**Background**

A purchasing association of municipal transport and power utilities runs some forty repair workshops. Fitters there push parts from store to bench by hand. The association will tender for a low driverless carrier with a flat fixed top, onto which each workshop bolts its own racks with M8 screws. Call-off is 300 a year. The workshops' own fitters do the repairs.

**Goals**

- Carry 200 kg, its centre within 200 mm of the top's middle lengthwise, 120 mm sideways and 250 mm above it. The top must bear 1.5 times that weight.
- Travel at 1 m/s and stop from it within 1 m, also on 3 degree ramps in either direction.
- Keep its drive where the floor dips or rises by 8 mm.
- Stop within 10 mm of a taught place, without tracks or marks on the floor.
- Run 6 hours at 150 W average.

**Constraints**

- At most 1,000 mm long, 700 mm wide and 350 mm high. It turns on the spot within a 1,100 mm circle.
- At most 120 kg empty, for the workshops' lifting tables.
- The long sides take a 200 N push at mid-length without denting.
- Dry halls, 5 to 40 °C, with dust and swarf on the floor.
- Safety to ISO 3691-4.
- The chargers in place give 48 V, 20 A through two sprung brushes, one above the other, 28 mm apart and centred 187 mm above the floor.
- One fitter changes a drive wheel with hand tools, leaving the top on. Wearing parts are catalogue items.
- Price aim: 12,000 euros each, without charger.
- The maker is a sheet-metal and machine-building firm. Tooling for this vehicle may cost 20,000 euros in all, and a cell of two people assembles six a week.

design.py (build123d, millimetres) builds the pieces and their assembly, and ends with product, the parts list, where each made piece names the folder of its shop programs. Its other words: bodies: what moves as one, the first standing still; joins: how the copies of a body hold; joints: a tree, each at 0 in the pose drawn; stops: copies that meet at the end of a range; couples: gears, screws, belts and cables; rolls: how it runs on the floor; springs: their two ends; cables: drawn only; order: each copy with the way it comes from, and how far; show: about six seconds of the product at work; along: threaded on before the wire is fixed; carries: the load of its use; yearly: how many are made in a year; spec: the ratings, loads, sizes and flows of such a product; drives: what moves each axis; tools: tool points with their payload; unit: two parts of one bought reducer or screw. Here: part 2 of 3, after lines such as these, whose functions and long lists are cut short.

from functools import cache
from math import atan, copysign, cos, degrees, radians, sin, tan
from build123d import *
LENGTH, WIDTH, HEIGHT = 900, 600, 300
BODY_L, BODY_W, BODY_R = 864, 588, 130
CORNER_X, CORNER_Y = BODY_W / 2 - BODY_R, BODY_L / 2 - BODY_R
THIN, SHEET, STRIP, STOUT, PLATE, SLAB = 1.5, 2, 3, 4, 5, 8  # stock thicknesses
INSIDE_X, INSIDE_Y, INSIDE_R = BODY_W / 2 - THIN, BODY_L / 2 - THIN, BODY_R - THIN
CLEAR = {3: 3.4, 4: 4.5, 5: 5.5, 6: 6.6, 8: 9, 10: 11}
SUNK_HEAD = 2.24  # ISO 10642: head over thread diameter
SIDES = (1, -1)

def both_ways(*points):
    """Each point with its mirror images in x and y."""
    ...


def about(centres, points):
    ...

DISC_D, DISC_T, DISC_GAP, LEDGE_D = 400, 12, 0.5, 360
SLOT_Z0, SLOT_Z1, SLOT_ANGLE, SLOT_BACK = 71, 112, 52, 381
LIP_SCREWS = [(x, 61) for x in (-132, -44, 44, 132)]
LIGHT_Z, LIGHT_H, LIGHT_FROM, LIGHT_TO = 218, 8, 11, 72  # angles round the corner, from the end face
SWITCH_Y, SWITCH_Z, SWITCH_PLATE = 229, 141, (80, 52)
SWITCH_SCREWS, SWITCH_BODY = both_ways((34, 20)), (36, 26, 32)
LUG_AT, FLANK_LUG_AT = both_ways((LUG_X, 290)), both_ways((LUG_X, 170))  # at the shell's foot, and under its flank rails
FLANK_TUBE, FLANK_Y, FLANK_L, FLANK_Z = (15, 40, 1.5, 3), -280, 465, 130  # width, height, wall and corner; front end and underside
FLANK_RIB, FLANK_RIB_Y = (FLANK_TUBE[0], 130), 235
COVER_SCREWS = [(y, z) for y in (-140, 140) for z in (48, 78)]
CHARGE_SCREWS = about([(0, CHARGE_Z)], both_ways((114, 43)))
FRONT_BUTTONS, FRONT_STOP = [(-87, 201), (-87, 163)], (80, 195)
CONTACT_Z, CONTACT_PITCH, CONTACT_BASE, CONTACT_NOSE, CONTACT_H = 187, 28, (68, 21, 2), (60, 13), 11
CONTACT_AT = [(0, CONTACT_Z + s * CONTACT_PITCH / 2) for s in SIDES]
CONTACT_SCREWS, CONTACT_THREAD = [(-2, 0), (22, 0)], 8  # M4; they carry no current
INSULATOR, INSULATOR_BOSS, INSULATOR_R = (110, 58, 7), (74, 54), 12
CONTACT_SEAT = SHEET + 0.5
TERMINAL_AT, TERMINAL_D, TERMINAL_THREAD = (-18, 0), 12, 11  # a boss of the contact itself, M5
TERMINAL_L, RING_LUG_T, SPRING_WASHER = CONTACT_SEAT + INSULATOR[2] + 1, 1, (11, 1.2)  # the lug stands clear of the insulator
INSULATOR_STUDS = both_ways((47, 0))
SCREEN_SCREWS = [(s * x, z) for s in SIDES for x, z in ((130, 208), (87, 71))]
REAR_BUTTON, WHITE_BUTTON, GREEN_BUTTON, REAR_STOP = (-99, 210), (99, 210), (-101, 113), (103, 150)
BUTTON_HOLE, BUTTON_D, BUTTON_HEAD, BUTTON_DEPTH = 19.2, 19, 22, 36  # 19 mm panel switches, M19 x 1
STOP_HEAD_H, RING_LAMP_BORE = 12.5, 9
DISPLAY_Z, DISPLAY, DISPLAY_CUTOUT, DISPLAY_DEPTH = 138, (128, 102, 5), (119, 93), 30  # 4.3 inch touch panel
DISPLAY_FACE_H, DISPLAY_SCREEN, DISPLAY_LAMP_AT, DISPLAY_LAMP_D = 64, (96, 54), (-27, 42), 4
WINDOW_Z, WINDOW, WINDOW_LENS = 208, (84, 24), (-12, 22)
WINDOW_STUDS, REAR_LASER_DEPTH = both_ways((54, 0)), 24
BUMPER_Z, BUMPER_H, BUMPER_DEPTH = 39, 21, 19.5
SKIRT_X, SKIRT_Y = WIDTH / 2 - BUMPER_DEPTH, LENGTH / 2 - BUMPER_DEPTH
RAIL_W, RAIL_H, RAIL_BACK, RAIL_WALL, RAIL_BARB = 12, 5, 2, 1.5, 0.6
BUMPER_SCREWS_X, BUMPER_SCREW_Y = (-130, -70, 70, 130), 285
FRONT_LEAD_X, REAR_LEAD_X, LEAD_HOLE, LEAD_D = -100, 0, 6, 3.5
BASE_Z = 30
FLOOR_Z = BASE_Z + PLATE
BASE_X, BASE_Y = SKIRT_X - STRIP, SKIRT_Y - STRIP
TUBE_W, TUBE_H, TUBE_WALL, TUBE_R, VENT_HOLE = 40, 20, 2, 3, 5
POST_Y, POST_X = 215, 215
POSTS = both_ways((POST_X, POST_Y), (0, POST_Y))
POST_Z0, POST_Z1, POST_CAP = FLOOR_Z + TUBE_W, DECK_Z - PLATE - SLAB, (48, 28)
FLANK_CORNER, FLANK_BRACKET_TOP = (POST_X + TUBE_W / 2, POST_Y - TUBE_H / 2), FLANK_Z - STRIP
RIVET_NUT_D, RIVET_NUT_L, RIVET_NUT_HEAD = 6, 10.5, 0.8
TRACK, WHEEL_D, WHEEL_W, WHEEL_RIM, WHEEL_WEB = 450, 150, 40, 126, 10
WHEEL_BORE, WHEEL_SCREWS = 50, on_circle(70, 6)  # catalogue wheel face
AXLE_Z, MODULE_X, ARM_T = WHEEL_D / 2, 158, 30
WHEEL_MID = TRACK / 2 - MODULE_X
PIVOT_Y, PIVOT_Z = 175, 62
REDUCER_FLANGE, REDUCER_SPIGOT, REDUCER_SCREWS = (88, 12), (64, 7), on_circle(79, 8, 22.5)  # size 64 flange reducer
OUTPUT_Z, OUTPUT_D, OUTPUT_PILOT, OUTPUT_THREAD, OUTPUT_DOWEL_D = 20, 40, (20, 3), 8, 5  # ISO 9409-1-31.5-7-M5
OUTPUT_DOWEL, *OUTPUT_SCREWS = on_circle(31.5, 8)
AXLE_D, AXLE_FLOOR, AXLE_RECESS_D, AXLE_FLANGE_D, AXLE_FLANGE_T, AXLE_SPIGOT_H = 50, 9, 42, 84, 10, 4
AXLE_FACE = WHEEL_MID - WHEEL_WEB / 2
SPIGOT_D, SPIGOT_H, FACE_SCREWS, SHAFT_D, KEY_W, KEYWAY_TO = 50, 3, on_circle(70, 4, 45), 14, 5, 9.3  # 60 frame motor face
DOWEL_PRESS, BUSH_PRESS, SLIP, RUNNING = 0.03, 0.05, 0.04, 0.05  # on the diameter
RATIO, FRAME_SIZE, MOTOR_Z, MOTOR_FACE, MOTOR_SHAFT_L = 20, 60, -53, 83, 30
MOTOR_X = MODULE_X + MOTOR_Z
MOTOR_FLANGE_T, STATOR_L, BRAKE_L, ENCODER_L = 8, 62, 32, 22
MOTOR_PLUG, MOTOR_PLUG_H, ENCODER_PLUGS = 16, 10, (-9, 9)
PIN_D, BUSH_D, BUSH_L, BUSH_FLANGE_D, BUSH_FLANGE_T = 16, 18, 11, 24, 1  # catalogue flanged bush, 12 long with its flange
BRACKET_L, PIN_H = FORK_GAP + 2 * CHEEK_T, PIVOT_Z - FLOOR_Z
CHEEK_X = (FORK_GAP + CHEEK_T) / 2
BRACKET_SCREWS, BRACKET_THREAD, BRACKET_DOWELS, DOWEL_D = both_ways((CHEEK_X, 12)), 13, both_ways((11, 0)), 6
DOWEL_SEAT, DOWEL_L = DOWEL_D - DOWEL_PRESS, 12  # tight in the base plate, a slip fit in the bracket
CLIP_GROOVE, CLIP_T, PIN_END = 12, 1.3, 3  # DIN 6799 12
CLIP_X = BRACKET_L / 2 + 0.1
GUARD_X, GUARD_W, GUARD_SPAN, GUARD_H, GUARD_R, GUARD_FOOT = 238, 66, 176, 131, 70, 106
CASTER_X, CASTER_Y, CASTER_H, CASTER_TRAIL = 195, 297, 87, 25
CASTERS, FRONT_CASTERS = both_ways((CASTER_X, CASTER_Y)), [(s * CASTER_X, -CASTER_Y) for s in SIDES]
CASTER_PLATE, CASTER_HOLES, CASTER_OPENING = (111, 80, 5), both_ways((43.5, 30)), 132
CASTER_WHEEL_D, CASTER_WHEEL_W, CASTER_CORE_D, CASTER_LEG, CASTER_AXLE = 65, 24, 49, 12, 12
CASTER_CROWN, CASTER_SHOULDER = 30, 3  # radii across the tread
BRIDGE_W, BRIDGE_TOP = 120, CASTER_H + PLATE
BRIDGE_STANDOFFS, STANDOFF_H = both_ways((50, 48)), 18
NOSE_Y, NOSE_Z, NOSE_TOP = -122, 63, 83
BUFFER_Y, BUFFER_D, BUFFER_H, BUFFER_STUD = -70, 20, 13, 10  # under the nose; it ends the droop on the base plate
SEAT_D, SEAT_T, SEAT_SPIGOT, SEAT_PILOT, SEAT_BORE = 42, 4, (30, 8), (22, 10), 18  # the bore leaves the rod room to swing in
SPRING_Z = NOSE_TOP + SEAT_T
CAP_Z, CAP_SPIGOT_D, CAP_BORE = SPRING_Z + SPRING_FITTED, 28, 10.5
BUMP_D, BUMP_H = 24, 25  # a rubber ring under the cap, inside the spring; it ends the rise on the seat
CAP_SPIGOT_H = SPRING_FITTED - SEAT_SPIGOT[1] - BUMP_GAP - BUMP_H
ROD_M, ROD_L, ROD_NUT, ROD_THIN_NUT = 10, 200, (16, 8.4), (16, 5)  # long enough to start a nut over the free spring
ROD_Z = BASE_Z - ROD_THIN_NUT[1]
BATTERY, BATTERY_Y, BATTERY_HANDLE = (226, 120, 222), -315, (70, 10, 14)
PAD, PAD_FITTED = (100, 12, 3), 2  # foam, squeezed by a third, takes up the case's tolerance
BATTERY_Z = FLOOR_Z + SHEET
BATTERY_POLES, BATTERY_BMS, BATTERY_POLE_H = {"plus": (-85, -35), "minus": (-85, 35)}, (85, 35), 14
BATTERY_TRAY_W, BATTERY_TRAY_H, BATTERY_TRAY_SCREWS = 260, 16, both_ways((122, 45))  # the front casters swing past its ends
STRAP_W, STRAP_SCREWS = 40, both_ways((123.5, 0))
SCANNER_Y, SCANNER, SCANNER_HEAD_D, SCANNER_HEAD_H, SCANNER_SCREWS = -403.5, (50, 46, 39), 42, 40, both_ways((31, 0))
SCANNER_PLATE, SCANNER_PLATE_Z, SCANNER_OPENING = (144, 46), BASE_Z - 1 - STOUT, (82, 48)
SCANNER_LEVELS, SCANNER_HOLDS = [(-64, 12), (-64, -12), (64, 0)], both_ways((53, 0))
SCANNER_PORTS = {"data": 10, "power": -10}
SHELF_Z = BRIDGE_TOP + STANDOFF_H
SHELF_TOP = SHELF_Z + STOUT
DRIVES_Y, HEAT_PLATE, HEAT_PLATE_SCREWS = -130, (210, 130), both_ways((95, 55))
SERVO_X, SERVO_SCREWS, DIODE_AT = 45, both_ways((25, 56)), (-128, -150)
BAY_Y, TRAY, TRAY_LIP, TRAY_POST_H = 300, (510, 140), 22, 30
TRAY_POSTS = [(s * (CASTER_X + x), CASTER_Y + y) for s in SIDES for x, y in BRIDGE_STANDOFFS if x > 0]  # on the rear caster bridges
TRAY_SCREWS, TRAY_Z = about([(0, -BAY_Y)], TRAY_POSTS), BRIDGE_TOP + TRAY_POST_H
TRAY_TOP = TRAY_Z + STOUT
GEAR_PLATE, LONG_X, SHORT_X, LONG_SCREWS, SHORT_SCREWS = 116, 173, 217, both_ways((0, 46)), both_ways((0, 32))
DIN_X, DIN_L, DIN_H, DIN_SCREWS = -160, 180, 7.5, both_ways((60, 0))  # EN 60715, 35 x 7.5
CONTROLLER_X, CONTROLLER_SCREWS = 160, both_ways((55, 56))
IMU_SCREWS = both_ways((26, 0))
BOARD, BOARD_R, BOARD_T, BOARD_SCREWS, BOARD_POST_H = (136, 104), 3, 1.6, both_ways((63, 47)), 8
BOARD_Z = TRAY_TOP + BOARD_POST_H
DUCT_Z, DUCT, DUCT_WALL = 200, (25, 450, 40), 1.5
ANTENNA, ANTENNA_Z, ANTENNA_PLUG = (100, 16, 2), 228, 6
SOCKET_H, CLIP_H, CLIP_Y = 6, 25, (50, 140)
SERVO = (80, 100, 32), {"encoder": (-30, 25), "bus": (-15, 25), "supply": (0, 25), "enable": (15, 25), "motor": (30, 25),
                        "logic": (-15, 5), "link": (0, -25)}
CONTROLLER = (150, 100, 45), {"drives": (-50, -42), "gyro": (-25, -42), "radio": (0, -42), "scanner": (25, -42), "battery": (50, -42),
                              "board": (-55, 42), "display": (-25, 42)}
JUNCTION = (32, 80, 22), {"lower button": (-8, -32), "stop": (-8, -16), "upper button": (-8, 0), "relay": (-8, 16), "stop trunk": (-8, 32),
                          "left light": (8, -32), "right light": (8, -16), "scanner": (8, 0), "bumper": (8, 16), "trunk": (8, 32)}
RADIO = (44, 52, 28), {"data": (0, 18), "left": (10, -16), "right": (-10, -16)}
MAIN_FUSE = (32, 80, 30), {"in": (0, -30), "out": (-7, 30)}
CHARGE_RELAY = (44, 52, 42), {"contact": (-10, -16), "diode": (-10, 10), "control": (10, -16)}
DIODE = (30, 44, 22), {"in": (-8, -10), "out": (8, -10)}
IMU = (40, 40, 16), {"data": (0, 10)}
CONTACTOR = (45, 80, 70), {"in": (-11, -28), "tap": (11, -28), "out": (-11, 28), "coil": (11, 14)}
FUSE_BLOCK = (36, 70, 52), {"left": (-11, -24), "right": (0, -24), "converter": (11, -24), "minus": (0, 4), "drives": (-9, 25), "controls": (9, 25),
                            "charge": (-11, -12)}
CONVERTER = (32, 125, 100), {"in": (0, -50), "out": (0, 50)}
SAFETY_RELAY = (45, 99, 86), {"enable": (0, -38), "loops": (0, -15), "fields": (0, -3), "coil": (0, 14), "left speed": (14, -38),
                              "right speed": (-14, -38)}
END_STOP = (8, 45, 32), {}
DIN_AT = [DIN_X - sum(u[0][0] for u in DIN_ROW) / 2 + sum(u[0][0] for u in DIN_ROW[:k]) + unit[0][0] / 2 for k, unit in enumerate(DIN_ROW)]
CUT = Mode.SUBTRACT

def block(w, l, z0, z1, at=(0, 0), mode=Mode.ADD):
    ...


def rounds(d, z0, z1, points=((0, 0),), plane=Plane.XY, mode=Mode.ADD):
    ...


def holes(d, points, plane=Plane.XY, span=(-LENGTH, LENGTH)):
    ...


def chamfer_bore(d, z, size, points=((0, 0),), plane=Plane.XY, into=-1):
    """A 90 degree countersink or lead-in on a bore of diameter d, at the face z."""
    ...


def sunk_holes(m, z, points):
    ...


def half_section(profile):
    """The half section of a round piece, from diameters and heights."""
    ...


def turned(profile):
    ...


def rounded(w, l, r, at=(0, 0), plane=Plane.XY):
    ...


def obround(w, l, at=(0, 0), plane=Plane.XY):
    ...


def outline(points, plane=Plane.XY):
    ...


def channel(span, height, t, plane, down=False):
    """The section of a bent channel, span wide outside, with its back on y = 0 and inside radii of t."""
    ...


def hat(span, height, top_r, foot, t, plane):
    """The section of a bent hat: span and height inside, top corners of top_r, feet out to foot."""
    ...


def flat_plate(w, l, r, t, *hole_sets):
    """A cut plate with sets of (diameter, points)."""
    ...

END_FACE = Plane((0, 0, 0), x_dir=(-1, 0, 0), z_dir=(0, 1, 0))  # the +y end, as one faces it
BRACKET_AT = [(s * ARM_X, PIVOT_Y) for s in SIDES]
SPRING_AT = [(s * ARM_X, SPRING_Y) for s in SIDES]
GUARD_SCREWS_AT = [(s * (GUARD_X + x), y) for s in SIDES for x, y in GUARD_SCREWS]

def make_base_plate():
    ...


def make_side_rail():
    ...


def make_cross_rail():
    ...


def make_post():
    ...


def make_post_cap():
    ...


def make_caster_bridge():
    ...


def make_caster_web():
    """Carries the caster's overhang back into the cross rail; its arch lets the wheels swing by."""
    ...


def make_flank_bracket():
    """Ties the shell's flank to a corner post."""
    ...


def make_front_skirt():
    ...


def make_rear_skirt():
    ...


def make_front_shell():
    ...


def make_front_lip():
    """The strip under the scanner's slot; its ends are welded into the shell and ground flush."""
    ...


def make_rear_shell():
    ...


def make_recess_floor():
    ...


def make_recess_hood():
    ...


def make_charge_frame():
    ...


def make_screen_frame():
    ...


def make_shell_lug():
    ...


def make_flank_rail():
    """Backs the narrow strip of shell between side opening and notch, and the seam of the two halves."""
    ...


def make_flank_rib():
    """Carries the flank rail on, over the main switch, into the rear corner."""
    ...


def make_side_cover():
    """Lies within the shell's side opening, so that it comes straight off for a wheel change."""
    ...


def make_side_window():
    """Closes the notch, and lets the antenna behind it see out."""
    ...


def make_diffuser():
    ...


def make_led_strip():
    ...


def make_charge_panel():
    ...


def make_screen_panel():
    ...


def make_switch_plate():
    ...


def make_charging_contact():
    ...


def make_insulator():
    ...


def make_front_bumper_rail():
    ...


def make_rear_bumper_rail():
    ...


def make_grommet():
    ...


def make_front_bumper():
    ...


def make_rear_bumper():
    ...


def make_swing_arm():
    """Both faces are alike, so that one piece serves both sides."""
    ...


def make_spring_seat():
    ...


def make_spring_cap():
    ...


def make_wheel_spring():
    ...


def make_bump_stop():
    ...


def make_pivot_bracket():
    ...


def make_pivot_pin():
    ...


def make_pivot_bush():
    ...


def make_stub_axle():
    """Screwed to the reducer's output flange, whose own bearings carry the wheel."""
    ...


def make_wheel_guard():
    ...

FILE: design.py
def make_wheel_core():
    half = [(WHEEL_BORE, WHEEL_WEB / 2 - 0.5), (WHEEL_BORE + 1, WHEEL_WEB / 2), (92, WHEEL_WEB / 2), (96, 3), (108, 3), (114, 7),
            (116, WHEEL_W / 2), (WHEEL_RIM, WHEEL_W / 2)]
    with BuildPart() as core:
        revolve(half_section([(d, -z) for d, z in half] + half[::-1]), Axis.Z)
        holes(6.5, WHEEL_SCREWS)
    return core.part


def tread(inside, outside, width, edge):
    with BuildPart() as tyre:
        Cylinder(outside / 2, width)
        fillet(tyre.edges().filter_by(GeomType.CIRCLE), edge)
        holes(inside, [(0, 0)])
    return tyre.part


def make_wheel_tread():
    return tread(WHEEL_RIM, WHEEL_D, WHEEL_W, 4)


INPUT_AXIS = Plane((0, 0, MOTOR_Z), x_dir=(0, 1, 0), z_dir=(1, 0, 0))
REDUCER_THREAD, ADAPTER_L = 13, 20
COLLAR_D, COLLAR_L, COLLAR_END, COLLAR_SLIT = 36, 12, MOTOR_FACE - SPIGOT_H - 2, 1.5  # the input hub's clamp
COLLAR_SCREW, COLLAR_SEAT = (12, COLLAR_END - COLLAR_L / 2), 5


def make_reducer_case():
    size, (flange, thick), (spigot, high) = FRAME_SIZE + 2, REDUCER_FLANGE, REDUCER_SPIGOT
    with BuildPart() as case:
        extrude(rounded(size, size, 5), MOTOR_Z - size / 2)
        rounds(flange, -thick, 0)
        rounds(spigot - SLIP, 0, high)
        rounds(spigot - 4, high, OUTPUT_Z - 3)
        rounds(FRAME_SIZE, 0, MOTOR_FACE - ADAPTER_L, plane=INPUT_AXIS)
        extrude(rounded(size, size, 5, plane=INPUT_AXIS.offset(MOTOR_FACE)), -ADAPTER_L)
        holes(20.1, [(0, 0)], span=(MOTOR_Z - 25, 0))
        holes(OUTPUT_D + 0.1, [(0, 0)], span=(-thick, OUTPUT_Z))
        holes(48, [(0, 0)], span=(MOTOR_Z - 16, MOTOR_Z + 22))
        holes(28.1, [(0, 0)], INPUT_AXIS, (0, MOTOR_FACE))
        holes(COLLAR_D + 1, [(0, 0)], INPUT_AXIS, (COLLAR_END - COLLAR_L - 1, MOTOR_FACE))
        holes(8, [(COLLAR_SCREW[1], MOTOR_Z + COLLAR_SCREW[0])], Plane.XZ, (-size, 0))  # reaches the clamp's screw
        holes(SPIGOT_D, [(0, 0)], INPUT_AXIS, (MOTOR_FACE - SPIGOT_H - 1, MOTOR_FACE))
        holes(5, REDUCER_SCREWS, span=(-thick, 0))
        holes(4, FACE_SCREWS, INPUT_AXIS, (MOTOR_FACE - REDUCER_THREAD, MOTOR_FACE))
    return case.part


def make_reducer_output():
    # The taper roller bearings behind its flange stay inside the bought unit
    shoulder = 0.1 - REDUCER_FLANGE[1]
    with BuildPart() as shaft:
        revolve(half_section([(0, MOTOR_Z - 24.9), (20, MOTOR_Z - 24.9), (20, MOTOR_Z + 6), (24, MOTOR_Z + 6), (44, MOTOR_Z + 11),
                              (46, MOTOR_Z + 15), (46, MOTOR_Z + 21.9), (20, MOTOR_Z + 21.9), (20, shoulder), (OUTPUT_D, shoulder),
                              (OUTPUT_D, OUTPUT_Z), (0, OUTPUT_Z)]), Axis.Z)
        holes(OUTPUT_PILOT[0], [(0, 0)], span=(OUTPUT_Z - OUTPUT_PILOT[1] - 1, OUTPUT_Z))
        chamfer_bore(OUTPUT_PILOT[0], OUTPUT_Z, 0.5)
        holes(5, OUTPUT_SCREWS, span=(OUTPUT_Z - OUTPUT_THREAD, OUTPUT_Z))
        holes(OUTPUT_DOWEL_D, [OUTPUT_DOWEL], span=(OUTPUT_Z - OUTPUT_THREAD, OUTPUT_Z))
    return shaft.part


def make_reducer_input():
    # Clamp hub and bevel pinion as one; the planetary stage between them stays inside the bought unit
    end, neck, floor = COLLAR_END, COLLAR_END - COLLAR_L, MOTOR_FACE - MOTOR_SHAFT_L - 1
    with BuildPart() as hub:
        revolve(half_section([(0, 12), (11, 12), (21, 22), (16, 25), (16, 48), (28, 48), (28, neck), (COLLAR_D, neck), (COLLAR_D, end),
                              (SHAFT_D + 1, end), (SHAFT_D, end - 0.5), (SHAFT_D, floor), (0, floor)]), Axis.Z)
        block(KEYWAY_TO, KEY_W, floor, end, (KEYWAY_TO / 2, 0), CUT)
        block(COLLAR_SLIT, COLLAR_D / 2, floor + 2, end, (0, COLLAR_D / 4), CUT)
        for d, start in ((4, -COLLAR_D), (CLEAR[4], 0), (7.5, COLLAR_SEAT)):
            holes(d, [COLLAR_SCREW], Plane.YZ, (start, COLLAR_D))
    return hub.part


def motor_section(z):
    with BuildSketch(Plane.XY.offset(z)) as section:
        Rectangle(FRAME_SIZE, FRAME_SIZE)
        with PolarLocations(40, 4, 45):
            Circle(9.5, mode=CUT)
    return section.sketch


def motor_socket(length, across=0):
    # Keyed, with its plug
    block(MOTOR_PLUG_H, MOTOR_PLUG, (length - MOTOR_PLUG) / 2, (length + MOTOR_PLUG) / 2, ((FRAME_SIZE + MOTOR_PLUG_H) / 2, across))


def make_motor_stator():
    with BuildPart() as stator:
        extrude(rounded(FRAME_SIZE, FRAME_SIZE, 4), MOTOR_FLANGE_T)
        extrude(motor_section(0), STATOR_L)
        rounds(SPIGOT_D - SLIP, -SPIGOT_H, 0)
        motor_socket(STATOR_L)
        holes(15.1, [(0, 0)])
        holes(29, [(0, 0)], span=(14, STATOR_L - 10))
        holes(CLEAR[4], FACE_SCREWS)
    return stator.part


def make_motor_rotor():
    with BuildPart() as rotor:
        rounds(SHAFT_D - 0.02, -MOTOR_SHAFT_L, 0)
        rounds(15, -SPIGOT_H, STATOR_L + BRAKE_L + 8)
        rounds(28, 14.1, STATOR_L - 10.1)
        rounds(44, STATOR_L + 5, STATOR_L + 8)  # brake disc
        rounds(30, STATOR_L + BRAKE_L + 6, STATOR_L + BRAKE_L + 8)  # code disc
        block(9, KEY_W - 0.04, 3 - MOTOR_SHAFT_L, -8, (4.5, 0))
    return rotor.part


def motor_end(length, room, room_span, plugs=(0,)):
    with BuildPart() as end:
        extrude(motor_section(0), length)
        holes(15.2, [(0, 0)], span=(0, room_span[0]))
        holes(room, [(0, 0)], span=room_span)
        for across in plugs:
            motor_socket(length, across)
    return end.part


def make_motor_brake():
    with BuildPart() as brake:
        add(motor_end(BRAKE_L, 46, (4.7, 8.3)))
        holes(15.2, [(0, 0)])
    return brake.part


def make_motor_encoder():
    return motor_end(ENCODER_L, 34, (5, 10), ENCODER_PLUGS)


def make_buffer():
    with BuildPart() as buffer:
        rounds(BUFFER_D, -BUFFER_H, 0)
        rounds(6, 0, BUFFER_STUD)
    return buffer.part


# ---------------------------------------------------------------- casters

RACE_Z = CASTER_H - CASTER_PLATE[2] - 6


def make_caster_plate():
    w, l, t = CASTER_PLATE
    with BuildPart() as plate:
        extrude(rounded(w, l, 10, plane=Plane.XY.offset(CASTER_H)), -t)
        rounds(76, RACE_Z, CASTER_H - t)
        holes(20.1, [(0, 0)])
        holes(32, [(0, 0)], span=(CASTER_H - t, CASTER_H))
        holes(8.7, CASTER_HOLES)
    return plate.part


def make_caster_fork():
    axle_z, under = CASTER_WHEEL_D / 2, RACE_Z - 7
    reach = CASTER_LEG / 2 + 1 + CASTER_WHEEL_W
    with BuildPart() as fork:
        rounds(72, under, RACE_Z)
        rounds(20, RACE_Z, CASTER_H - 1)
        rounds(30, CASTER_H - CASTER_PLATE[2] + 0.05, CASTER_H - 1)
        leg = [(-26, under), (CASTER_TRAIL - 13, axle_z - 6), (CASTER_TRAIL + 14, axle_z), (30, under)]
        extrude(outline(leg, Plane.YZ), CASTER_LEG / 2, both=True)
        rounds(28, -CASTER_LEG / 2 - 0.95, CASTER_LEG / 2 + 0.95, [(CASTER_TRAIL, axle_z)], Plane.YZ)
        rounds(CASTER_AXLE - RUNNING, -reach, reach, [(CASTER_TRAIL, axle_z)], Plane.YZ)
        for s in SIDES:
            rounds(19, s * (reach - 3.95), s * reach, [(CASTER_TRAIL, axle_z)], Plane.YZ)
    return fork.part


def make_caster_core():
    half = CASTER_WHEEL_W / 2
    return turned([(CASTER_AXLE, -half), (CASTER_CORE_D, -half), (CASTER_CORE_D, half), (22, half), (22, half - 4), (CASTER_AXLE, half - 4)])


def make_caster_tread():
    with BuildPart() as tyre:
        with BuildSketch(Plane.XZ) as section:
            with Locations((CASTER_WHEEL_D / 2 - CASTER_CROWN, 0)):
                Circle(CASTER_CROWN)
            with Locations((CASTER_CORE_D / 2, 0)):
                Rectangle(CASTER_WHEEL_D, CASTER_WHEEL_W, align=(Align.MIN, Align.CENTER), mode=Mode.INTERSECT)
            fillet(section.vertices().group_by(Axis.X)[1], CASTER_SHOULDER)
        revolve(axis=Axis.Z)
    return tyre.part


# ---------------------------------------------------------------- carriers of the electrics

def make_battery_tray():
    with BuildPart() as tray:
        extrude(channel(BATTERY[1] + 2 * (PAD_FITTED + SHEET), BATTERY_TRAY_H, SHEET, Plane.YZ), BATTERY_TRAY_W / 2, both=True)
        holes(CLEAR[5], BATTERY_TRAY_SCREWS + STRAP_SCREWS)
    return tray.part


def make_battery_strap():
    with BuildPart() as strap:
        extrude(hat(BATTERY[0] + 2 * PAD_FITTED, BATTERY[2] + PAD_FITTED, SHEET, BATTERY_TRAY_W / 2, SHEET, Plane.XZ), STRAP_W / 2, both=True)
        holes(CLEAR[5], STRAP_SCREWS)
    return strap.part


def make_scanner_plate():
    with BuildPart() as plate:
        add(flat_plate(*SCANNER_PLATE, 8, STOUT, (4, SCANNER_LEVELS + SCANNER_SCREWS)))
        sunk_holes(4, STOUT, SCANNER_HOLDS)
    return plate.part


SERVO_AT = [(s * SERVO_X, 0) for s in SIDES]


def make_heat_plate():
    return flat_plate(*HEAT_PLATE, 6, PLATE, (CLEAR[5], HEAT_PLATE_SCREWS), (4, about(SERVO_AT, SERVO_SCREWS)))


TRAY_THREADS = {3: BOARD_SCREWS, 4: about([(DIN_X, 0)], DIN_SCREWS) + about([(CONTROLLER_X, 0)], CONTROLLER_SCREWS)}


def make_electronics_tray():
    with BuildPart() as tray:
        extrude(channel(TRAY[1], TRAY_LIP, STOUT, Plane.YZ), TRAY[0] / 2, both=True)
        holes(CLEAR[5], TRAY_SCREWS)
        for m, points in TRAY_THREADS.items():
            holes(m, points)
    return tray.part


GEAR_THREADS = about([(LONG_X - CASTER_X, 0)], LONG_SCREWS) + about([(SHORT_X - CASTER_X, 0)], SHORT_SCREWS)


def make_gear_plate():
    return flat_plate(GEAR_PLATE, GEAR_PLATE, 6, STOUT, (CLEAR[5], BRIDGE_STANDOFFS), (4, GEAR_THREADS))


def make_io_board():
    return flat_plate(*BOARD, BOARD_R, BOARD_T, (3.2, BOARD_SCREWS))


# ---------------------------------------------------------------- bought electrics

LUG_T = 4


def sockets(unit, base=0):
    (w, l, h), ports = unit
    for at in ports.values():
        block(9, 10, base + h, base + h + SOCKET_H, at)


def cased_unit(unit, screws, fins=0):
    # A case on a flange, with keyed plugs in the sockets on its top
    (w, l, h), _ = unit
    with BuildPart() as case:
        extrude(rounded(w, l, 3), h)
        chamfer(case.edges().group_by(Axis.Z)[-1], 1)
        extrude(rounded(max(w, 2 * screws[0][0] + 12), max(l, 2 * screws[0][1] + 12), 3), LUG_T)
        for k in range(fins):
            block(w, 4, h - 8, h, (0, (k - (fins - 1) / 2) * 7), CUT)
        sockets(unit)
        holes(CLEAR[4], screws)
    return case.part


def rail_unit(unit):
    # A case that clips over the lips of a 35 mm rail
    (w, l, h), _ = unit
    with BuildPart() as case:
        block(w, l, -3, h)
        chamfer(case.edges().filter_by(Axis.X).group_by(Axis.Z)[-1], 4)
        block(w, 35.1, -1.05, 0, mode=CUT)
        block(w, 33.8, -3, 0, mode=CUT)
        sockets(unit)
    return case.part


def make_din_rail():
    half = [(13.5, 0), (13.5, DIN_H - 1), (17.5, DIN_H - 1), (17.5, DIN_H), (12.5, DIN_H), (12.5, 1)]
    with BuildPart() as rail:
        extrude(outline(half + [(-y, z) for y, z in half[::-1]], Plane.YZ), DIN_L / 2, both=True)
        holes(CLEAR[4], DIN_SCREWS)
    return rail.part


def make_duct():
    w, l, h = DUCT
    with BuildPart() as duct:
        block(w, l, -h / 2, h / 2, (w / 2, 0))
        block(w - DUCT_WALL, l, DUCT_WALL - h / 2, h / 2 - DUCT_WALL, ((w + DUCT_WALL) / 2, 0), CUT)
        with Locations((w, 0, 0)), Locations(*[(0, 0, s * h / 2) for s in SIDES]), GridLocations(0, 30, 1, 15):
            Box(2 * (w - 8), 6, 2 * DUCT_WALL, mode=CUT)
        holes(CLEAR[4], both_ways((POST_Y, 0)), Plane.YZ)
    return duct.part


def make_duct_lid():
    w, l, h = DUCT
    with BuildPart() as lid:
        block(DUCT_WALL, l, -h / 2, h / 2, (w + DUCT_WALL / 2, 0))
        for s in SIDES:
            block(4, l, s * (h / 2 - DUCT_WALL - 0.5) - 0.5, s * (h / 2 - DUCT_WALL - 0.5) + 0.5, (w - 2, 0))
    return lid.part


def make_battery():
    w, l, h = BATTERY
    with BuildPart() as pack:
        block(w, l, 0, h)
        fillet(pack.edges(), 3)
        for at in (*BATTERY_POLES.values(), BATTERY_BMS):
            block(20, 20, h, h + BATTERY_POLE_H, at)  # keyed socket with its plug
        grip, bar, high = BATTERY_HANDLE
        for s in SIDES:
            block(grip, bar, h, h + high, (0, s * l / 3))
            block(grip - 2 * bar, bar, h, h + high - 4, (0, s * l / 3), CUT)
    return pack.part


def make_battery_pad():
    with BuildPart() as pad:
        block(*PAD[:2], 0, PAD[2])
    return pad.part


def make_cable_clip():
    with BuildPart() as clip:
        block(9, 14, 0, 1.5)
        block(4, 4, 0, CLIP_H, (0, 3))
        rounds(10, -5, -1, [(0, CLIP_H)], Plane.XZ)
        holes(7, [(0, CLIP_H)], Plane.XZ)
    return clip.part


def make_antenna():
    w, h, t = ANTENNA
    with BuildPart() as antenna:
        extrude(rounded(w, h, 3), t)
        block(2 * ANTENNA_PLUG, ANTENNA_PLUG, 0, ANTENNA_PLUG)
    return antenna.part


def make_scanner_body():
    w, l, h = SCANNER
    with BuildPart() as body:  # under the slot's floor
        extrude(rounded(w, l, 5), h)
        extrude(rounded(2 * SCANNER_SCREWS[0][0] + 12, 12, 3), LUG_T)
        rounds(8, w / 2, w / 2 + SOCKET_H, [(y, h - 8) for y in SCANNER_PORTS.values()], Plane.YZ)
        holes(CLEAR[4], SCANNER_SCREWS)
    return body.part


def make_scanner_head():
    d, h = SCANNER_HEAD_D, SCANNER_HEAD_H
    return turned([(0, 0), (d, 0), (d, 8), (d - 3, 9), (d, h - 6), (d, h - 2), (d - 4, h), (0, h)])


def make_rear_laser():
    w, h = WINDOW
    with BuildPart() as sensor:
        extrude(obround(w, h), SHEET - 1)
        extrude(rounded(w + 6, h + 2, 4), -REAR_LASER_DEPTH)
        extrude(rounded(2 * WINDOW_STUDS[0][0] + 12, 12, 3), -LUG_T)
        rounds(WINDOW_LENS[1], 0, SHEET + 1.5, [(WINDOW_LENS[0], 0)])
        holes(WINDOW_LENS[1] - 4, [(WINDOW_LENS[0], 0)], span=(SHEET, SHEET + 1.5))
        holes(CLEAR[4], WINDOW_STUDS)
    return sensor.part


def panel_switch(head):
    return turned([(0, -BUTTON_DEPTH), (14, -BUTTON_DEPTH), (14, -26), (17, -26), (17, -16), (BUTTON_D, -16), (BUTTON_D, 0), *head])


def make_button():
    return panel_switch([(BUTTON_HEAD, 0), (BUTTON_HEAD, 0.8), (BUTTON_HEAD - 3, 2), (16, 2), (16, -3), (0, -3)])


def button_cap(bore):
    return turned([(bore, -3), (15.8, -3), (15.8, 1.6), (14, 2.4), (bore, 2.4)])


def make_button_cap():
    return button_cap(0)


def make_start_lamp():
    return button_cap(RING_LAMP_BORE)


def make_start_cap():
    return turned([(0, -3), (RING_LAMP_BORE, -3), (RING_LAMP_BORE, 2.4), (0, 2.4)])


def make_stop_button():
    return panel_switch([(25, 0), (25, 1.5), (22, 3), (12.1, 3), (12.1, -3), (0, -3)])


def make_stop_head():
    return turned([(0, -3), (12, -3), (12, 7), (21, 7), (23, 8), (23, 10), (20, STOP_HEAD_H - 0.8), (10, STOP_HEAD_H), (0, STOP_HEAD_H)])


CLAMP_X, CLAMP_Z = DISPLAY_CUTOUT[0] / 2 - 0.5, -14


def make_display_case():
    w, h, t = DISPLAY
    with BuildPart() as case:
        extrude(rounded(w, h, 2), t)
        chamfer(case.edges().group_by(Axis.Z)[-1], 1)
        block(2 * CLAMP_X, DISPLAY_CUTOUT[1] - 1, -DISPLAY_DEPTH, 0)
        block(w - 4, DISPLAY_FACE_H, t - 0.5, t, mode=CUT)
        holes(DISPLAY_LAMP_D, [DISPLAY_LAMP_AT], span=(t - 1, t))
        for s in SIDES:
            block(8, 10.1, CLAMP_Z, CLAMP_Z + 4, (s * CLAMP_X, 0), CUT)
    return case.part


def make_display_face():
    with BuildPart() as face:
        block(DISPLAY[0] - 4, DISPLAY_FACE_H, DISPLAY[2] - 0.5, DISPLAY[2])
        block(*DISPLAY_SCREEN, 0, DISPLAY[2], mode=CUT)
    return face.part


def make_display_screen():
    with BuildPart() as screen:
        block(*DISPLAY_SCREEN, DISPLAY[2] - 0.5, DISPLAY[2])
    return screen.part


def make_display_lamp():
    with BuildPart() as lamp:
        rounds(DISPLAY_LAMP_D, DISPLAY[2] - 1, DISPLAY[2], [DISPLAY_LAMP_AT])
    return lamp.part


def make_display_clamp():
    with BuildPart() as clamp:
        block(13, 10, 0, 4, (-2, 0))
        holes(4, [(0, 0)])
    return clamp.part


def make_main_switch():
    w, h, deep = SWITCH_BODY
    with BuildPart() as switch:
        block(w, h, -deep, 0)
        extrude(rounded(w + 4, h + 4, 2), 1.5)
        extrude(outline([(-14, 1.5), (14, 1.5), (14, 4), (0, 2.5), (-14, 2)], Plane.XZ), 9, both=True)
        block(w + 1.2, 8, -SHEET - 2, -SHEET)  # snap wings
    return switch.part


SPEAKER = (70, 28, 14)


def make_speaker():
    w, h, deep = SPEAKER
    with BuildPart() as speaker:
        extrude(rounded(w, h, 4), -deep)
        extrude(obround(w - 4, h - 8), -2, mode=CUT)
    return speaker.part


def make_ring_lug():
    with BuildPart() as lug:
        rounds(10, 0, RING_LUG_T)
        block(14, 5, 0, RING_LUG_T, (-7, 0))
        rounds(6, -20, -10, [(0, 3)], Plane.YZ)
        holes(5.3, [(0, 0)])
    return lug.part


# ---------------------------------------------------------------- standard fasteners

def hexagon(across, z=0):
    with BuildSketch(Plane.XY.offset(z)) as shape:
        RegularPolygon(across / 2, 6, major_radius=False)
    return shape.sketch


def screw(m, length, head, key, top):
    tip = min(0.12 * m, 0.6)
    with BuildPart() as bolt:
        revolve(half_section([(0, -length), (m - 2 * tip, -length), (m, tip - length), *head, (0, top)]), Axis.Z)
        extrude(hexagon(key, top), -0.4 * m, mode=CUT)
    return bolt.part


@cache
def cap_screw(m, length):
    d = {4: 7, 5: 8.5, 6: 10, 8: 13}[m]
    return screw(m, length, [(m, 0), (d, 0), (d, 0.9 * m), (0.9 * d, m)], {4: 3, 5: 4, 6: 5, 8: 6}[m], m)


@cache
def button_screw(m, length):
    d, h = {3: 5.7, 4: 7.6, 5: 9.5, 6: 10.5, 8: 14}[m], 0.55 * m
    return screw(m, length, [(m, 0), (d, 0), (d, 0.15 * h), (0.9 * d, 0.4 * h), (0.55 * d, h)], {3: 2, 4: 2.5, 5: 3, 6: 4, 8: 5}[m], h)


@cache
def sunk_screw(m, length):
    return screw(m, length, [(m, (1 - SUNK_HEAD) * m / 2), (SUNK_HEAD * m, 0)], {4: 2.5, 5: 3, 6: 4, 8: 5}[m], 0)


@cache
def set_screw(m, length):
    return screw(m, length, [(m, 0)], m / 2, 0)


def make_terminal_screw():
    # Its conical washer is drawn pressed flat
    d, t = SPRING_WASHER
    return screw(5, 10, [(5, 0), (d, 0), (d, t), (8.5, t), (8.5, t + 4.5), (7.6, t + 5)], 4, t + 5)


WASHER_T = 0.8

def threaded_rod(m, length):
    return turned([(0, -length), (m - 1.2, -length), (m, 0.6 - length), (m, 0), (0, 0)])


@cache
def nut(m, across, height):
    with BuildPart() as body:
        extrude(hexagon(across), height)
        holes(m, [(0, 0)])
    return body.part


@cache
def standoff(m, across, height):
    with BuildPart() as pillar:
        extrude(hexagon(across), height)
        rounds(m, -m - 1, 0)
        holes(m, [(0, 0)], span=(height - 2 * m, height))
    return pillar.part


@cache
def pin(d, length):
    return turned([(0, 0), (d - 1, 0), (d, 0.5), (d, length - 0.5), (d - 1, length), (0, length)])


@cache
def stud(length):
    return turned([(0, 0), (4, 0), (4, length - 0.5), (3, length), (0, length)])


def washer():
    return turned([(4.3, 0), (9, 0), (9, WASHER_T), (4.3, WASHER_T)])


def make_rivet_nut():
    # The bulge that setting raises behind the wall is left off
    return turned([(4, -RIVET_NUT_L), (RIVET_NUT_D - 1, -RIVET_NUT_L), (RIVET_NUT_D, 0.5 - RIVET_NUT_L), (RIVET_NUT_D, 0), (9, 0),
                   (9, RIVET_NUT_HEAD), (4.6, RIVET_NUT_HEAD), (4.6, -4), (4, -4)])


@cache
def e_clip():
    with BuildPart() as clip:
        rounds(23, 0, CLIP_T)
        holes(CLIP_GROOVE, [(0, 0)])
        block(12, 10.3, 0, CLIP_T, (6, 0), CUT)
    return clip.part


# ---------------------------------------------------------------- where things sit

HERE, FRONT, FLIP = Location(), Rot(0, 0, 180), Rot(180, 0, 0)
FRONT_PANEL = Plane((0, -INSIDE_Y, 0), x_dir=(1, 0, 0), z_dir=(0, -1, 0)).location
REAR_PANEL = END_FACE.offset(INSIDE_Y).location
RIGHT_SIDE = Plane((-BODY_W / 2, 0, 0), x_dir=(0, -1, 0), z_dir=(-1, 0, 0)).location
SWITCH = RIGHT_SIDE * Pos(-SWITCH_Y, SWITCH_Z)
MODULES = [Plane((s * MODULE_X, 0, AXLE_Z), x_dir=(0, 1, 0), z_dir=(s, 0, 0)).location for s in SIDES]
ARMS = [Plane((x - ARM_T / 2, 0, AXLE_Z), x_dir=(0, 1, 0), z_dir=(1, 0, 0)).location for x, _ in BRACKET_AT]
MOTORS = [Plane((s * MOTOR_X, MOTOR_FACE, AXLE_Z), x_dir=(0, 0, 1), z_dir=(0, 1, 0)).location for s in SIDES]
INPUTS = [module * INPUT_AXIS.location for module in MODULES]
PIVOTS = [Plane((x, y, PIVOT_Z), x_dir=(0, 1, 0), z_dir=(x, 0, 0)).location for x, y in BRACKET_AT]
BRACKETS = [Pos(x, y, FLOOR_Z) * Rot(0, 0, 0 if x > 0 else 180) for x, y in BRACKET_AT]
WEBS = [Plane((x + copysign(BRIDGE_W + PLATE, x) / 2, y, FLOOR_Z), x_dir=(0, y, 0), z_dir=(y, 0, 0)).location for x, y in CASTERS]
FLANK_BRACKETS = [Plane((x, y, FLANK_BRACKET_TOP - PLATE / 2), x_dir=(x, 0, 0), z_dir=(0, 0, x * y)).location for x, y in both_ways(FLANK_CORNER)]
FLANK_X = INSIDE_X - FLANK_TUBE[0] / 2
FLANK_RAILS = [Pos(s * FLANK_X, FLANK_Y, FLANK_Z + FLANK_TUBE[1] / 2) * Rot(-90, 0, 0) for s in SIDES]
CASTER_WHEELS = [Pos(x + s * (CASTER_LEG / 2 + 1 + CASTER_WHEEL_W / 2), y + CASTER_TRAIL, CASTER_WHEEL_D / 2) * Rot(0, s * 90, 0)
                 for x, y in CASTERS for s in SIDES]
LIGHT_ANGLES = [(sx, sy, sy * (90 - sx * (LIGHT_FROM + LIGHT_TO) / 2)) for sx in SIDES for sy in SIDES]
LIGHTS = [Pos(sx * CORNER_X, sy * CORNER_Y, LIGHT_Z - LIGHT_H / 2) * Rot(0, 0, angle) for sx, sy, angle in LIGHT_ANGLES]
GEAR_STANDOFFS = about(FRONT_CASTERS, BRIDGE_STANDOFFS)
SERVOS, SCANNER_Z, DIN_Z = about([(0, DRIVES_Y)], SERVO_AT), SCANNER_PLATE_Z + STOUT, TRAY_TOP + DIN_H
WINDOW_X = INSIDE_X - SHEET
ANTENNAS = [Plane((s * WINDOW_X, 0, ANTENNA_Z), x_dir=(0, 1, 0), z_dir=(-s, 0, 0)).location for s in SIDES]
CONTACT_STUDS, LASER_STUDS = about([(0, CONTACT_Z)], INSULATOR_STUDS), about([(0, WINDOW_Z)], WINDOW_STUDS)
TERMINALS, TERMINAL_Z = about(CONTACT_AT, [TERMINAL_AT]), CONTACT_SEAT - TERMINAL_L
DISPLAY_CLAMPS = [REAR_PANEL * Pos(s * (CLAMP_X + 4.6), DISPLAY_Z, CLAMP_Z) * Rot(0, 0, 90 - 90 * s) for s in SIDES]
RAIL_X, DUCT_X = BASE_X + PLATE, POST_X + TUBE_W / 2 + RIVET_NUT_HEAD
DUCT_SCREWS = [(s * POST_Y, DUCT_Z) for s in SIDES]
DUCTS = [Pos(s * DUCT_X, 0, DUCT_Z) * Rot(0, 0, 90 - 90 * s) for s in SIDES]
DISC_Z, LUG_Z = HEIGHT - DISC_T, FLOOR_Z + STANDOFF_H
LUGS = [Pos(x, y, z) * Rot(0, 0, 180 if x < 0 else 0) for points, z in ((LUG_AT, LUG_Z), (FLANK_LUG_AT, FLANK_BRACKET_TOP)) for x, y in points]


def at(points, z, frame=HERE, turn=HERE):
    return [frame * Pos(x, y, z) * turn for x, y in points]


def on(frames, *heights, points=((0, 0),), turn=HERE):
    return [place for frame in frames for z in heights for place in at(points, z, frame, turn)]


def on_sides(x, points):
    """On both long sides, at (y, z), facing outward."""
    return [Pos(s * x, y, z) * Rot(0, s * 90, 0) for s in SIDES for y, z in points]


def placed(piece, places):
    return [place * piece for place in places]


BUMPER_SCREW_PLACES = [end * place for end in (FRONT, HERE) for place in
                       at([(x, BUMPER_Z) for x in BUMPER_SCREWS_X], SKIRT_Y + RAIL_BACK, END_FACE.location)
                       + on_sides(SKIRT_X + RAIL_BACK, [(BUMPER_SCREW_Y, BUMPER_Z)])]
PAD_Y, PAD_X = BATTERY[1] / 2 + PAD_FITTED, BATTERY[0] / 2 + PAD_FITTED
PADS = [Pos(0, BATTERY_Y, BATTERY_Z) * place for place in
        [Pos(0, s * PAD_Y, SHEET + PAD[1] / 2) * Rot(s * 90, 0, 0) for s in SIDES]
        + [Pos(s * PAD_X, 0, BATTERY[2] / 2) * Rot(0, -s * 90, 0) for s in SIDES]
        + [Pos(s * PAD[0] * 0.55, 0, BATTERY[2] + PAD_FITTED) * FLIP for s in SIDES]]
CLIPS = [(s * SERVO_X + SERVO[1][name][0], y) for s, own in zip(SIDES, (("supply", "bus"), ("supply", "enable", "logic")))
         for name in own for y in CLIP_Y]
UNIT_SCREWS = {FLOOR_Z: IMU_SCREWS + about([DIODE_AT], SHORT_SCREWS), TRAY_TOP: about([(CONTROLLER_X, BAY_Y)], CONTROLLER_SCREWS),
               SHELF_TOP: about([(s * LONG_X, -CASTER_Y) for s in SIDES], LONG_SCREWS) + about([(s * SHORT_X, -CASTER_Y) for s in SIDES], SHORT_SCREWS)}
GROMMETS = [end * END_FACE.location * Pos(-x, BUMPER_Z, SKIRT_Y) for end, x in ((FRONT, FRONT_LEAD_X), (HERE, REAR_LEAD_X))]

if __name__ == "__main__":
    assembly = Compound(children=[
        Pos(0, 0, BASE_Z) * make_base_plate(),  # Base plate-1
        *placed(make_side_rail(), [Plane.YZ.offset(x).location for x in (BASE_X, -RAIL_X)]),  # Side rail
        *placed(make_cross_rail(), [Pos(-BASE_X, s * POST_Y, FLOOR_Z + TUBE_W / 2) * Rot(0, 90, 0) for s in SIDES]),  # Cross rail
        *placed(make_post(), [Pos(x, y, POST_Z0) * Rot(0, 0, 180 if x < 0 else 0) for x, y in POSTS]),  # Post
        *placed(make_post_cap(), at(POSTS, POST_Z1)),  # Post cap
        *placed(make_caster_bridge(), at(CASTERS, BRIDGE_TOP)),  # Caster bridge
        *placed(make_caster_web(), WEBS),  # Caster web
        *placed(make_flank_bracket(), FLANK_BRACKETS),  # Flank bracket
        FRONT * make_front_skirt(),  # Front skirt-1
        HERE * make_rear_skirt(),  # Rear skirt-1
        *placed(make_caster_plate(), at(CASTERS, 0)),  # Caster plate
        *placed(make_caster_fork(), at(CASTERS, 0)),  # Caster fork
        *placed(make_caster_core(), CASTER_WHEELS),  # Caster wheel
        *placed(make_caster_tread(), CASTER_WHEELS),  # Caster tread
        *placed(cap_screw(8, 25), at(about(CASTERS, CASTER_HOLES), CASTER_H - CASTER_PLATE[2], turn=FLIP)),  # Caster screw
        *placed(nut(8, 13, 9.2), at(about(CASTERS, CASTER_HOLES), BRIDGE_TOP)),  # Caster nut

        *placed(make_swing_arm(), ARMS),  # Swing arm
        *placed(make_pivot_bush(), [p * turn * Pos(0, 0, -ARM_T / 2) for p in PIVOTS for turn in (HERE, FLIP)]),  # Pivot bush
        *placed(make_spring_seat(), at(SPRING_AT, NOSE_TOP)),  # Spring seat
        *placed(make_buffer(), at([(x, BUFFER_Y) for x, _ in SPRING_AT], NOSE_Z)),  # Buffer
        *placed(make_reducer_case(), MODULES),  # Reducer case
        *placed(make_reducer_output(), MODULES),  # Reducer output
        *placed(make_reducer_input(), INPUTS),  # Reducer input
        *placed(cap_screw(4, 16), on([place * Plane.YZ.location for place in INPUTS], COLLAR_SEAT, points=[COLLAR_SCREW])),  # Collar screw
        *placed(cap_screw(5, 40), on(MODULES, ARM_T, points=REDUCER_SCREWS)),  # Reducer screw
        *placed(make_stub_axle(), MODULES),  # Stub axle
        *placed(pin(OUTPUT_DOWEL_D, DOWEL_L), on(MODULES, OUTPUT_Z - DOWEL_L / 2, points=[OUTPUT_DOWEL])),  # Axle dowel
        *placed(cap_screw(5, 16), on(MODULES, OUTPUT_Z + AXLE_FLOOR, points=OUTPUT_SCREWS)),  # Axle screw
        *placed(make_wheel_core(), on(MODULES, WHEEL_MID)),  # Drive wheel
        *placed(make_wheel_tread(), on(MODULES, WHEEL_MID)),  # Drive tread
        *placed(cap_screw(6, 20), on(MODULES, AXLE_FACE + WHEEL_WEB, points=WHEEL_SCREWS)),  # Wheel screw
        *placed(make_motor_stator(), MOTORS),  # Motor stator
        *placed(make_motor_rotor(), on(INPUTS, MOTOR_FACE)),  # Motor rotor
        *placed(make_motor_brake(), on(MOTORS, STATOR_L)),  # Motor brake
        *placed(make_motor_encoder(), on(MOTORS, STATOR_L + BRAKE_L)),  # Motor encoder
        *placed(cap_screw(4, 16), on(MOTORS, MOTOR_FLANGE_T, points=FACE_SCREWS)),  # Motor screw
        *placed(make_pivot_bracket(), BRACKETS),  # Pivot bracket
        *placed(make_pivot_pin(), PIVOTS),  # Pivot pin
        *placed(e_clip(), [p * turn * Pos(0, 0, CLIP_X) for p in PIVOTS for turn in (HERE, FLIP)]),  # Pin clip
        *placed(set_screw(5, 12), on(BRACKETS, PIN_H + (PIN_D - RUNNING) / 2 + 12, points=[(CHEEK_X, 0)])),  # Pin set screw
        *placed(pin(DOWEL_D, DOWEL_L), at(about(BRACKET_AT, BRACKET_DOWELS), BASE_Z)),  # Dowel
        *placed(button_screw(6, 16), at(about(BRACKET_AT, BRACKET_SCREWS), BASE_Z, turn=FLIP)),  # Bracket screw
        *placed(threaded_rod(ROD_M, ROD_L), at(SPRING_AT, ROD_Z + ROD_L)),  # Spring rod
        *placed(nut(ROD_M, *ROD_NUT), at(SPRING_AT, FLOOR_Z) + at(SPRING_AT, CAP_Z + SEAT_T)),  # Rod nut
        *placed(nut(ROD_M, *ROD_THIN_NUT), at(SPRING_AT, ROD_Z) + at(SPRING_AT, CAP_Z + SEAT_T + ROD_NUT[1])),  # Rod lock nut
        *placed(make_wheel_spring(), at(SPRING_AT, SPRING_Z)),  # Wheel spring
        *placed(make_spring_cap(), at(SPRING_AT, CAP_Z)),  # Spring cap
        *placed(make_bump_stop(), at(SPRING_AT, CAP_Z - CAP_SPIGOT_H - BUMP_H)),  # Bump stop
        *placed(make_wheel_guard(), [Pos(s * GUARD_X, 0, FLOOR_Z) * Rot(0, 0, 90 - 90 * s) for s in SIDES]),  # Wheel guard
        *placed(button_screw(4, 6), at(GUARD_SCREWS_AT, FLOOR_Z + THIN)),  # Guard screw

        Pos(0, DRIVES_Y, FLOOR_Z) * make_heat_plate(),  # Heat plate-1
        *placed(button_screw(5, 10), at(about([(0, DRIVES_Y)], HEAT_PLATE_SCREWS), FLOOR_Z + PLATE)),  # Heat plate screw
        *placed(cased_unit(SERVO, SERVO_SCREWS), at(SERVOS, FLOOR_Z + PLATE)),  # Servo drive
        *placed(button_screw(4, 8), at(about(SERVOS, SERVO_SCREWS), FLOOR_Z + PLATE + LUG_T)),  # Servo drive screw
        *placed(make_cable_clip(), at(CLIPS, FLOOR_Z)),  # Cable clip
        Pos(*DIODE_AT, FLOOR_Z) * cased_unit(DIODE, SHORT_SCREWS),  # Charge diode-1
        Pos(0, 0, FLOOR_Z) * cased_unit(IMU, IMU_SCREWS),  # Inertial sensor-1
        *placed(standoff(5, 8, STANDOFF_H), at(GEAR_STANDOFFS, BRIDGE_TOP) + at(LUG_AT, FLOOR_Z)),  # Standoff
        *placed(standoff(5, 8, TRAY_POST_H), at(TRAY_POSTS, BRIDGE_TOP)),  # Tray post
        Pos(0, BAY_Y, TRAY_Z) * make_electronics_tray(),  # Electronics tray-1
        *placed(make_gear_plate(), [Pos(x, y, SHELF_Z) * Rot(0, 0, 180 if x < 0 else 0) for x, y in FRONT_CASTERS]),  # Gear plate
        *placed(button_screw(5, 10), at(GEAR_STANDOFFS, SHELF_TOP) + at(TRAY_POSTS, TRAY_TOP)),  # Tray screw
        Pos(DIN_X, BAY_Y, TRAY_TOP) * make_din_rail(),  # DIN rail-1
        *placed(button_screw(4, 6), at(about([(DIN_X, BAY_Y)], DIN_SCREWS), TRAY_TOP + 1)),  # DIN rail screw
        *placed(rail_unit(END_STOP), at([(DIN_AT[0], BAY_Y), (DIN_AT[-1], BAY_Y)], DIN_Z)),  # End stop
        Pos(DIN_AT[1], BAY_Y, DIN_Z) * rail_unit(CONTACTOR),  # Contactor-1
        Pos(DIN_AT[2], BAY_Y, DIN_Z) * rail_unit(FUSE_BLOCK),  # Fuse block-1
        Pos(DIN_AT[3], BAY_Y, DIN_Z) * rail_unit(CONVERTER),  # Converter-1
        Pos(DIN_AT[4], BAY_Y, DIN_Z) * rail_unit(SAFETY_RELAY),  # Safety relay-1
        Pos(CONTROLLER_X, BAY_Y, TRAY_TOP) * cased_unit(CONTROLLER, CONTROLLER_SCREWS, 9),  # Controller-1
        *placed(standoff(3, 5.5, BOARD_POST_H), at(about([(0, BAY_Y)], BOARD_SCREWS), TRAY_TOP)),  # Board post
        Pos(0, BAY_Y, BOARD_Z) * make_io_board(),  # IO board-1
        *placed(button_screw(3, 6), at(about([(0, BAY_Y)], BOARD_SCREWS), BOARD_Z + BOARD_T)),  # Board screw
        Pos(LONG_X, -CASTER_Y, SHELF_TOP) * cased_unit(JUNCTION, LONG_SCREWS),  # Junction box-1
        Pos(SHORT_X, -CASTER_Y, SHELF_TOP) * cased_unit(RADIO, SHORT_SCREWS),  # Radio-1
        Pos(-LONG_X, -CASTER_Y, SHELF_TOP) * cased_unit(MAIN_FUSE, LONG_SCREWS),  # Main fuse-1
        Pos(-SHORT_X, -CASTER_Y, SHELF_TOP) * cased_unit(CHARGE_RELAY, SHORT_SCREWS),  # Charge relay-1
        *placed(button_screw(4, 8), [place for z, points in UNIT_SCREWS.items() for place in at(points, z + LUG_T)]),  # Unit screw
        *placed(make_rivet_nut(), on_sides(DUCT_X - RIVET_NUT_HEAD, DUCT_SCREWS)),  # Rivet nut
        *placed(make_duct(), DUCTS),  # Duct
        *placed(button_screw(4, 12), on_sides(DUCT_X + DUCT_WALL, DUCT_SCREWS)),  # Duct screw
        *placed(make_duct_lid(), DUCTS),  # Duct lid
        Pos(0, SCANNER_Y, SCANNER_Z) * FLIP * make_scanner_plate(),  # Scanner plate-1
        *placed(set_screw(4, 5), at(about([(0, SCANNER_Y)], SCANNER_LEVELS), SCANNER_PLATE_Z, turn=FLIP)),  # Levelling screw
        *placed(sunk_screw(4, 10), at(about([(0, SCANNER_Y)], SCANNER_HOLDS), SCANNER_PLATE_Z, turn=FLIP)),  # Scanner plate screw
        Pos(0, SCANNER_Y, SCANNER_Z) * make_scanner_body(),  # Scanner-1
        Pos(0, SCANNER_Y, SCANNER_Z + SCANNER[2]) * make_scanner_head(),  # Scanner head-1
        *placed(button_screw(4, 8), at(about([(0, SCANNER_Y)], SCANNER_SCREWS), SCANNER_Z + LUG_T)),  # Scanner screw
        Pos(0, BATTERY_Y, FLOOR_Z) * make_battery_tray(),  # Battery tray-1
        *placed(button_screw(5, 8), at(about([(0, BATTERY_Y)], BATTERY_TRAY_SCREWS), BATTERY_Z)),  # Battery tray screw
        *placed(make_battery_pad(), PADS),  # Battery pad
        Pos(0, BATTERY_Y, BATTERY_Z) * make_battery(),  # Battery-1
        Pos(0, BATTERY_Y, BATTERY_Z) * make_battery_strap(),  # Battery strap-1
        *placed(cap_screw(5, 10), at(about([(0, BATTERY_Y)], STRAP_SCREWS), BATTERY_Z + SHEET)),  # Strap screw
        FRONT * make_front_bumper_rail(),  # Front bumper rail-1
        HERE * make_rear_bumper_rail(),  # Rear bumper rail-1
        *placed(button_screw(3, 5), BUMPER_SCREW_PLACES),  # Bumper screw
        *placed(make_grommet(), GROMMETS),  # Grommet
        FRONT * make_front_bumper(),  # Front bumper-1
        HERE * make_rear_bumper(),  # Rear bumper-1
        *placed(make_side_cover(), [Plane.YZ.offset(x).location for x in (RAIL_X, -RAIL_X - THIN)]),  # Side cover
        *placed(button_screw(4, 6), on_sides(RAIL_X + THIN, COVER_SCREWS)),  # Cover screw

        FRONT * make_front_shell(),  # Front shell-1
        FRONT * make_front_lip(),  # Front lip-1
        HERE * make_rear_shell(),  # Rear shell-1
        FRONT * Pos(0, 0, SLOT_Z0 - THIN) * make_recess_floor(),  # Recess floor-1
        FRONT * Pos(0, 0, SLOT_Z0) * make_recess_hood(),  # Recess hood-1
        FRONT_PANEL * Pos(0, 0, -STOUT) * make_charge_frame(),  # Charge frame-1
        REAR_PANEL * Pos(0, 0, -STOUT) * make_screen_frame(),  # Screen frame-1
        *placed(make_flank_rail(), FLANK_RAILS),  # Flank rail
        *placed(make_flank_rib(), at([(s * FLANK_X, FLANK_RIB_Y) for s in SIDES], FLANK_Z + FLANK_TUBE[1])),  # Flank rib
        *placed(make_shell_lug(), LUGS),  # Shell lug
        *placed(cap_screw(5, 10), on(LUGS, STRIP)),  # Lug screw
        *placed(button_screw(3, 5), at(LIP_SCREWS, THIN, FRONT_PANEL)),  # Lip screw
        *placed(make_diffuser(), LIGHTS),  # Diffuser
        *placed(make_led_strip(), LIGHTS),  # LED strip
        *placed(make_side_window(), [Plane.YZ.offset(x).location for x in (WINDOW_X, -INSIDE_X)]),  # Side window
        *placed(make_antenna(), ANTENNAS),  # Antenna
        FRONT_PANEL * make_charge_panel(),  # Charge panel-1
        REAR_PANEL * make_screen_panel(),  # Screen panel-1
        *placed(button_screw(4, 6), at(CHARGE_SCREWS, SHEET, FRONT_PANEL) + at(SCREEN_SCREWS, SHEET, REAR_PANEL)),  # Panel screw
        *placed(stud(16), at(CONTACT_STUDS, SHEET, FRONT_PANEL, FLIP) + at(LASER_STUDS, SHEET, REAR_PANEL, FLIP)),  # Stud
        *placed(nut(4, 7, 3.2), at(CONTACT_STUDS, -INSULATOR[2], FRONT_PANEL, FLIP) + at(LASER_STUDS, -LUG_T, REAR_PANEL, FLIP)),  # Stud nut
        FRONT_PANEL * Pos(0, CONTACT_Z) * make_insulator(),  # Insulator-1
        *placed(make_charging_contact(), at(CONTACT_AT, CONTACT_SEAT, FRONT_PANEL)),  # Charging contact
        *placed(cap_screw(4, 16), at(about(CONTACT_AT, CONTACT_SCREWS), -INSULATOR[2], FRONT_PANEL, FLIP)),  # Contact screw
        *placed(make_ring_lug(), at(TERMINALS, TERMINAL_Z, FRONT_PANEL, FLIP)),  # Ring lug
        *placed(make_terminal_screw(), at(TERMINALS, TERMINAL_Z - RING_LUG_T, FRONT_PANEL, FLIP)),  # Terminal screw
        *placed(make_button(), at(FRONT_BUTTONS, SHEET, FRONT_PANEL) + at([REAR_BUTTON], SHEET, REAR_PANEL)),  # Button
        *placed(make_button_cap(), at(FRONT_BUTTONS, SHEET, FRONT_PANEL) + at([REAR_BUTTON], SHEET, REAR_PANEL)),  # Button cap
        REAR_PANEL * Pos(*GREEN_BUTTON, SHEET) * make_button(),  # Start button-1
        REAR_PANEL * Pos(*GREEN_BUTTON, SHEET) * make_start_lamp(),  # Start lamp-1
        REAR_PANEL * Pos(*GREEN_BUTTON, SHEET) * make_start_cap(),  # Start cap-1
        REAR_PANEL * Pos(*WHITE_BUTTON, SHEET) * make_button(),  # Reset button-1
        REAR_PANEL * Pos(*WHITE_BUTTON, SHEET) * make_button_cap(),  # Reset lamp-1
        *placed(make_stop_button(), at([FRONT_STOP], SHEET, FRONT_PANEL) + at([REAR_STOP], SHEET, REAR_PANEL)),  # Stop button
        *placed(make_stop_head(), at([FRONT_STOP], SHEET, FRONT_PANEL) + at([REAR_STOP], SHEET, REAR_PANEL)),  # Stop head
        *placed(nut(BUTTON_D, 22, 3), at([*FRONT_BUTTONS, FRONT_STOP], 0, FRONT_PANEL, FLIP)
                + at([REAR_BUTTON, GREEN_BUTTON, WHITE_BUTTON, REAR_STOP], 0, REAR_PANEL, FLIP)),  # Panel nut
        REAR_PANEL * Pos(0, DISPLAY_Z, SHEET) * make_display_case(),  # Display-1
        REAR_PANEL * Pos(0, DISPLAY_Z, SHEET) * make_display_face(),  # Display face-1
        REAR_PANEL * Pos(0, DISPLAY_Z, SHEET) * make_display_screen(),  # Display screen-1
        REAR_PANEL * Pos(0, DISPLAY_Z, SHEET) * make_display_lamp(),  # Display lamp-1
        *placed(make_display_clamp(), on(DISPLAY_CLAMPS, SHEET)),  # Display clamp
        *placed(cap_screw(4, 16), on(DISPLAY_CLAMPS, -CLAMP_Z - 16, turn=FLIP)),  # Clamp screw
        REAR_PANEL * Pos(0, WINDOW_Z) * make_rear_laser(),  # Rear laser-1
        SWITCH * make_switch_plate(),  # Switch plate-1
        *placed(button_screw(3, 8), at(SWITCH_SCREWS, SHEET, SWITCH)),  # Switch plate screw
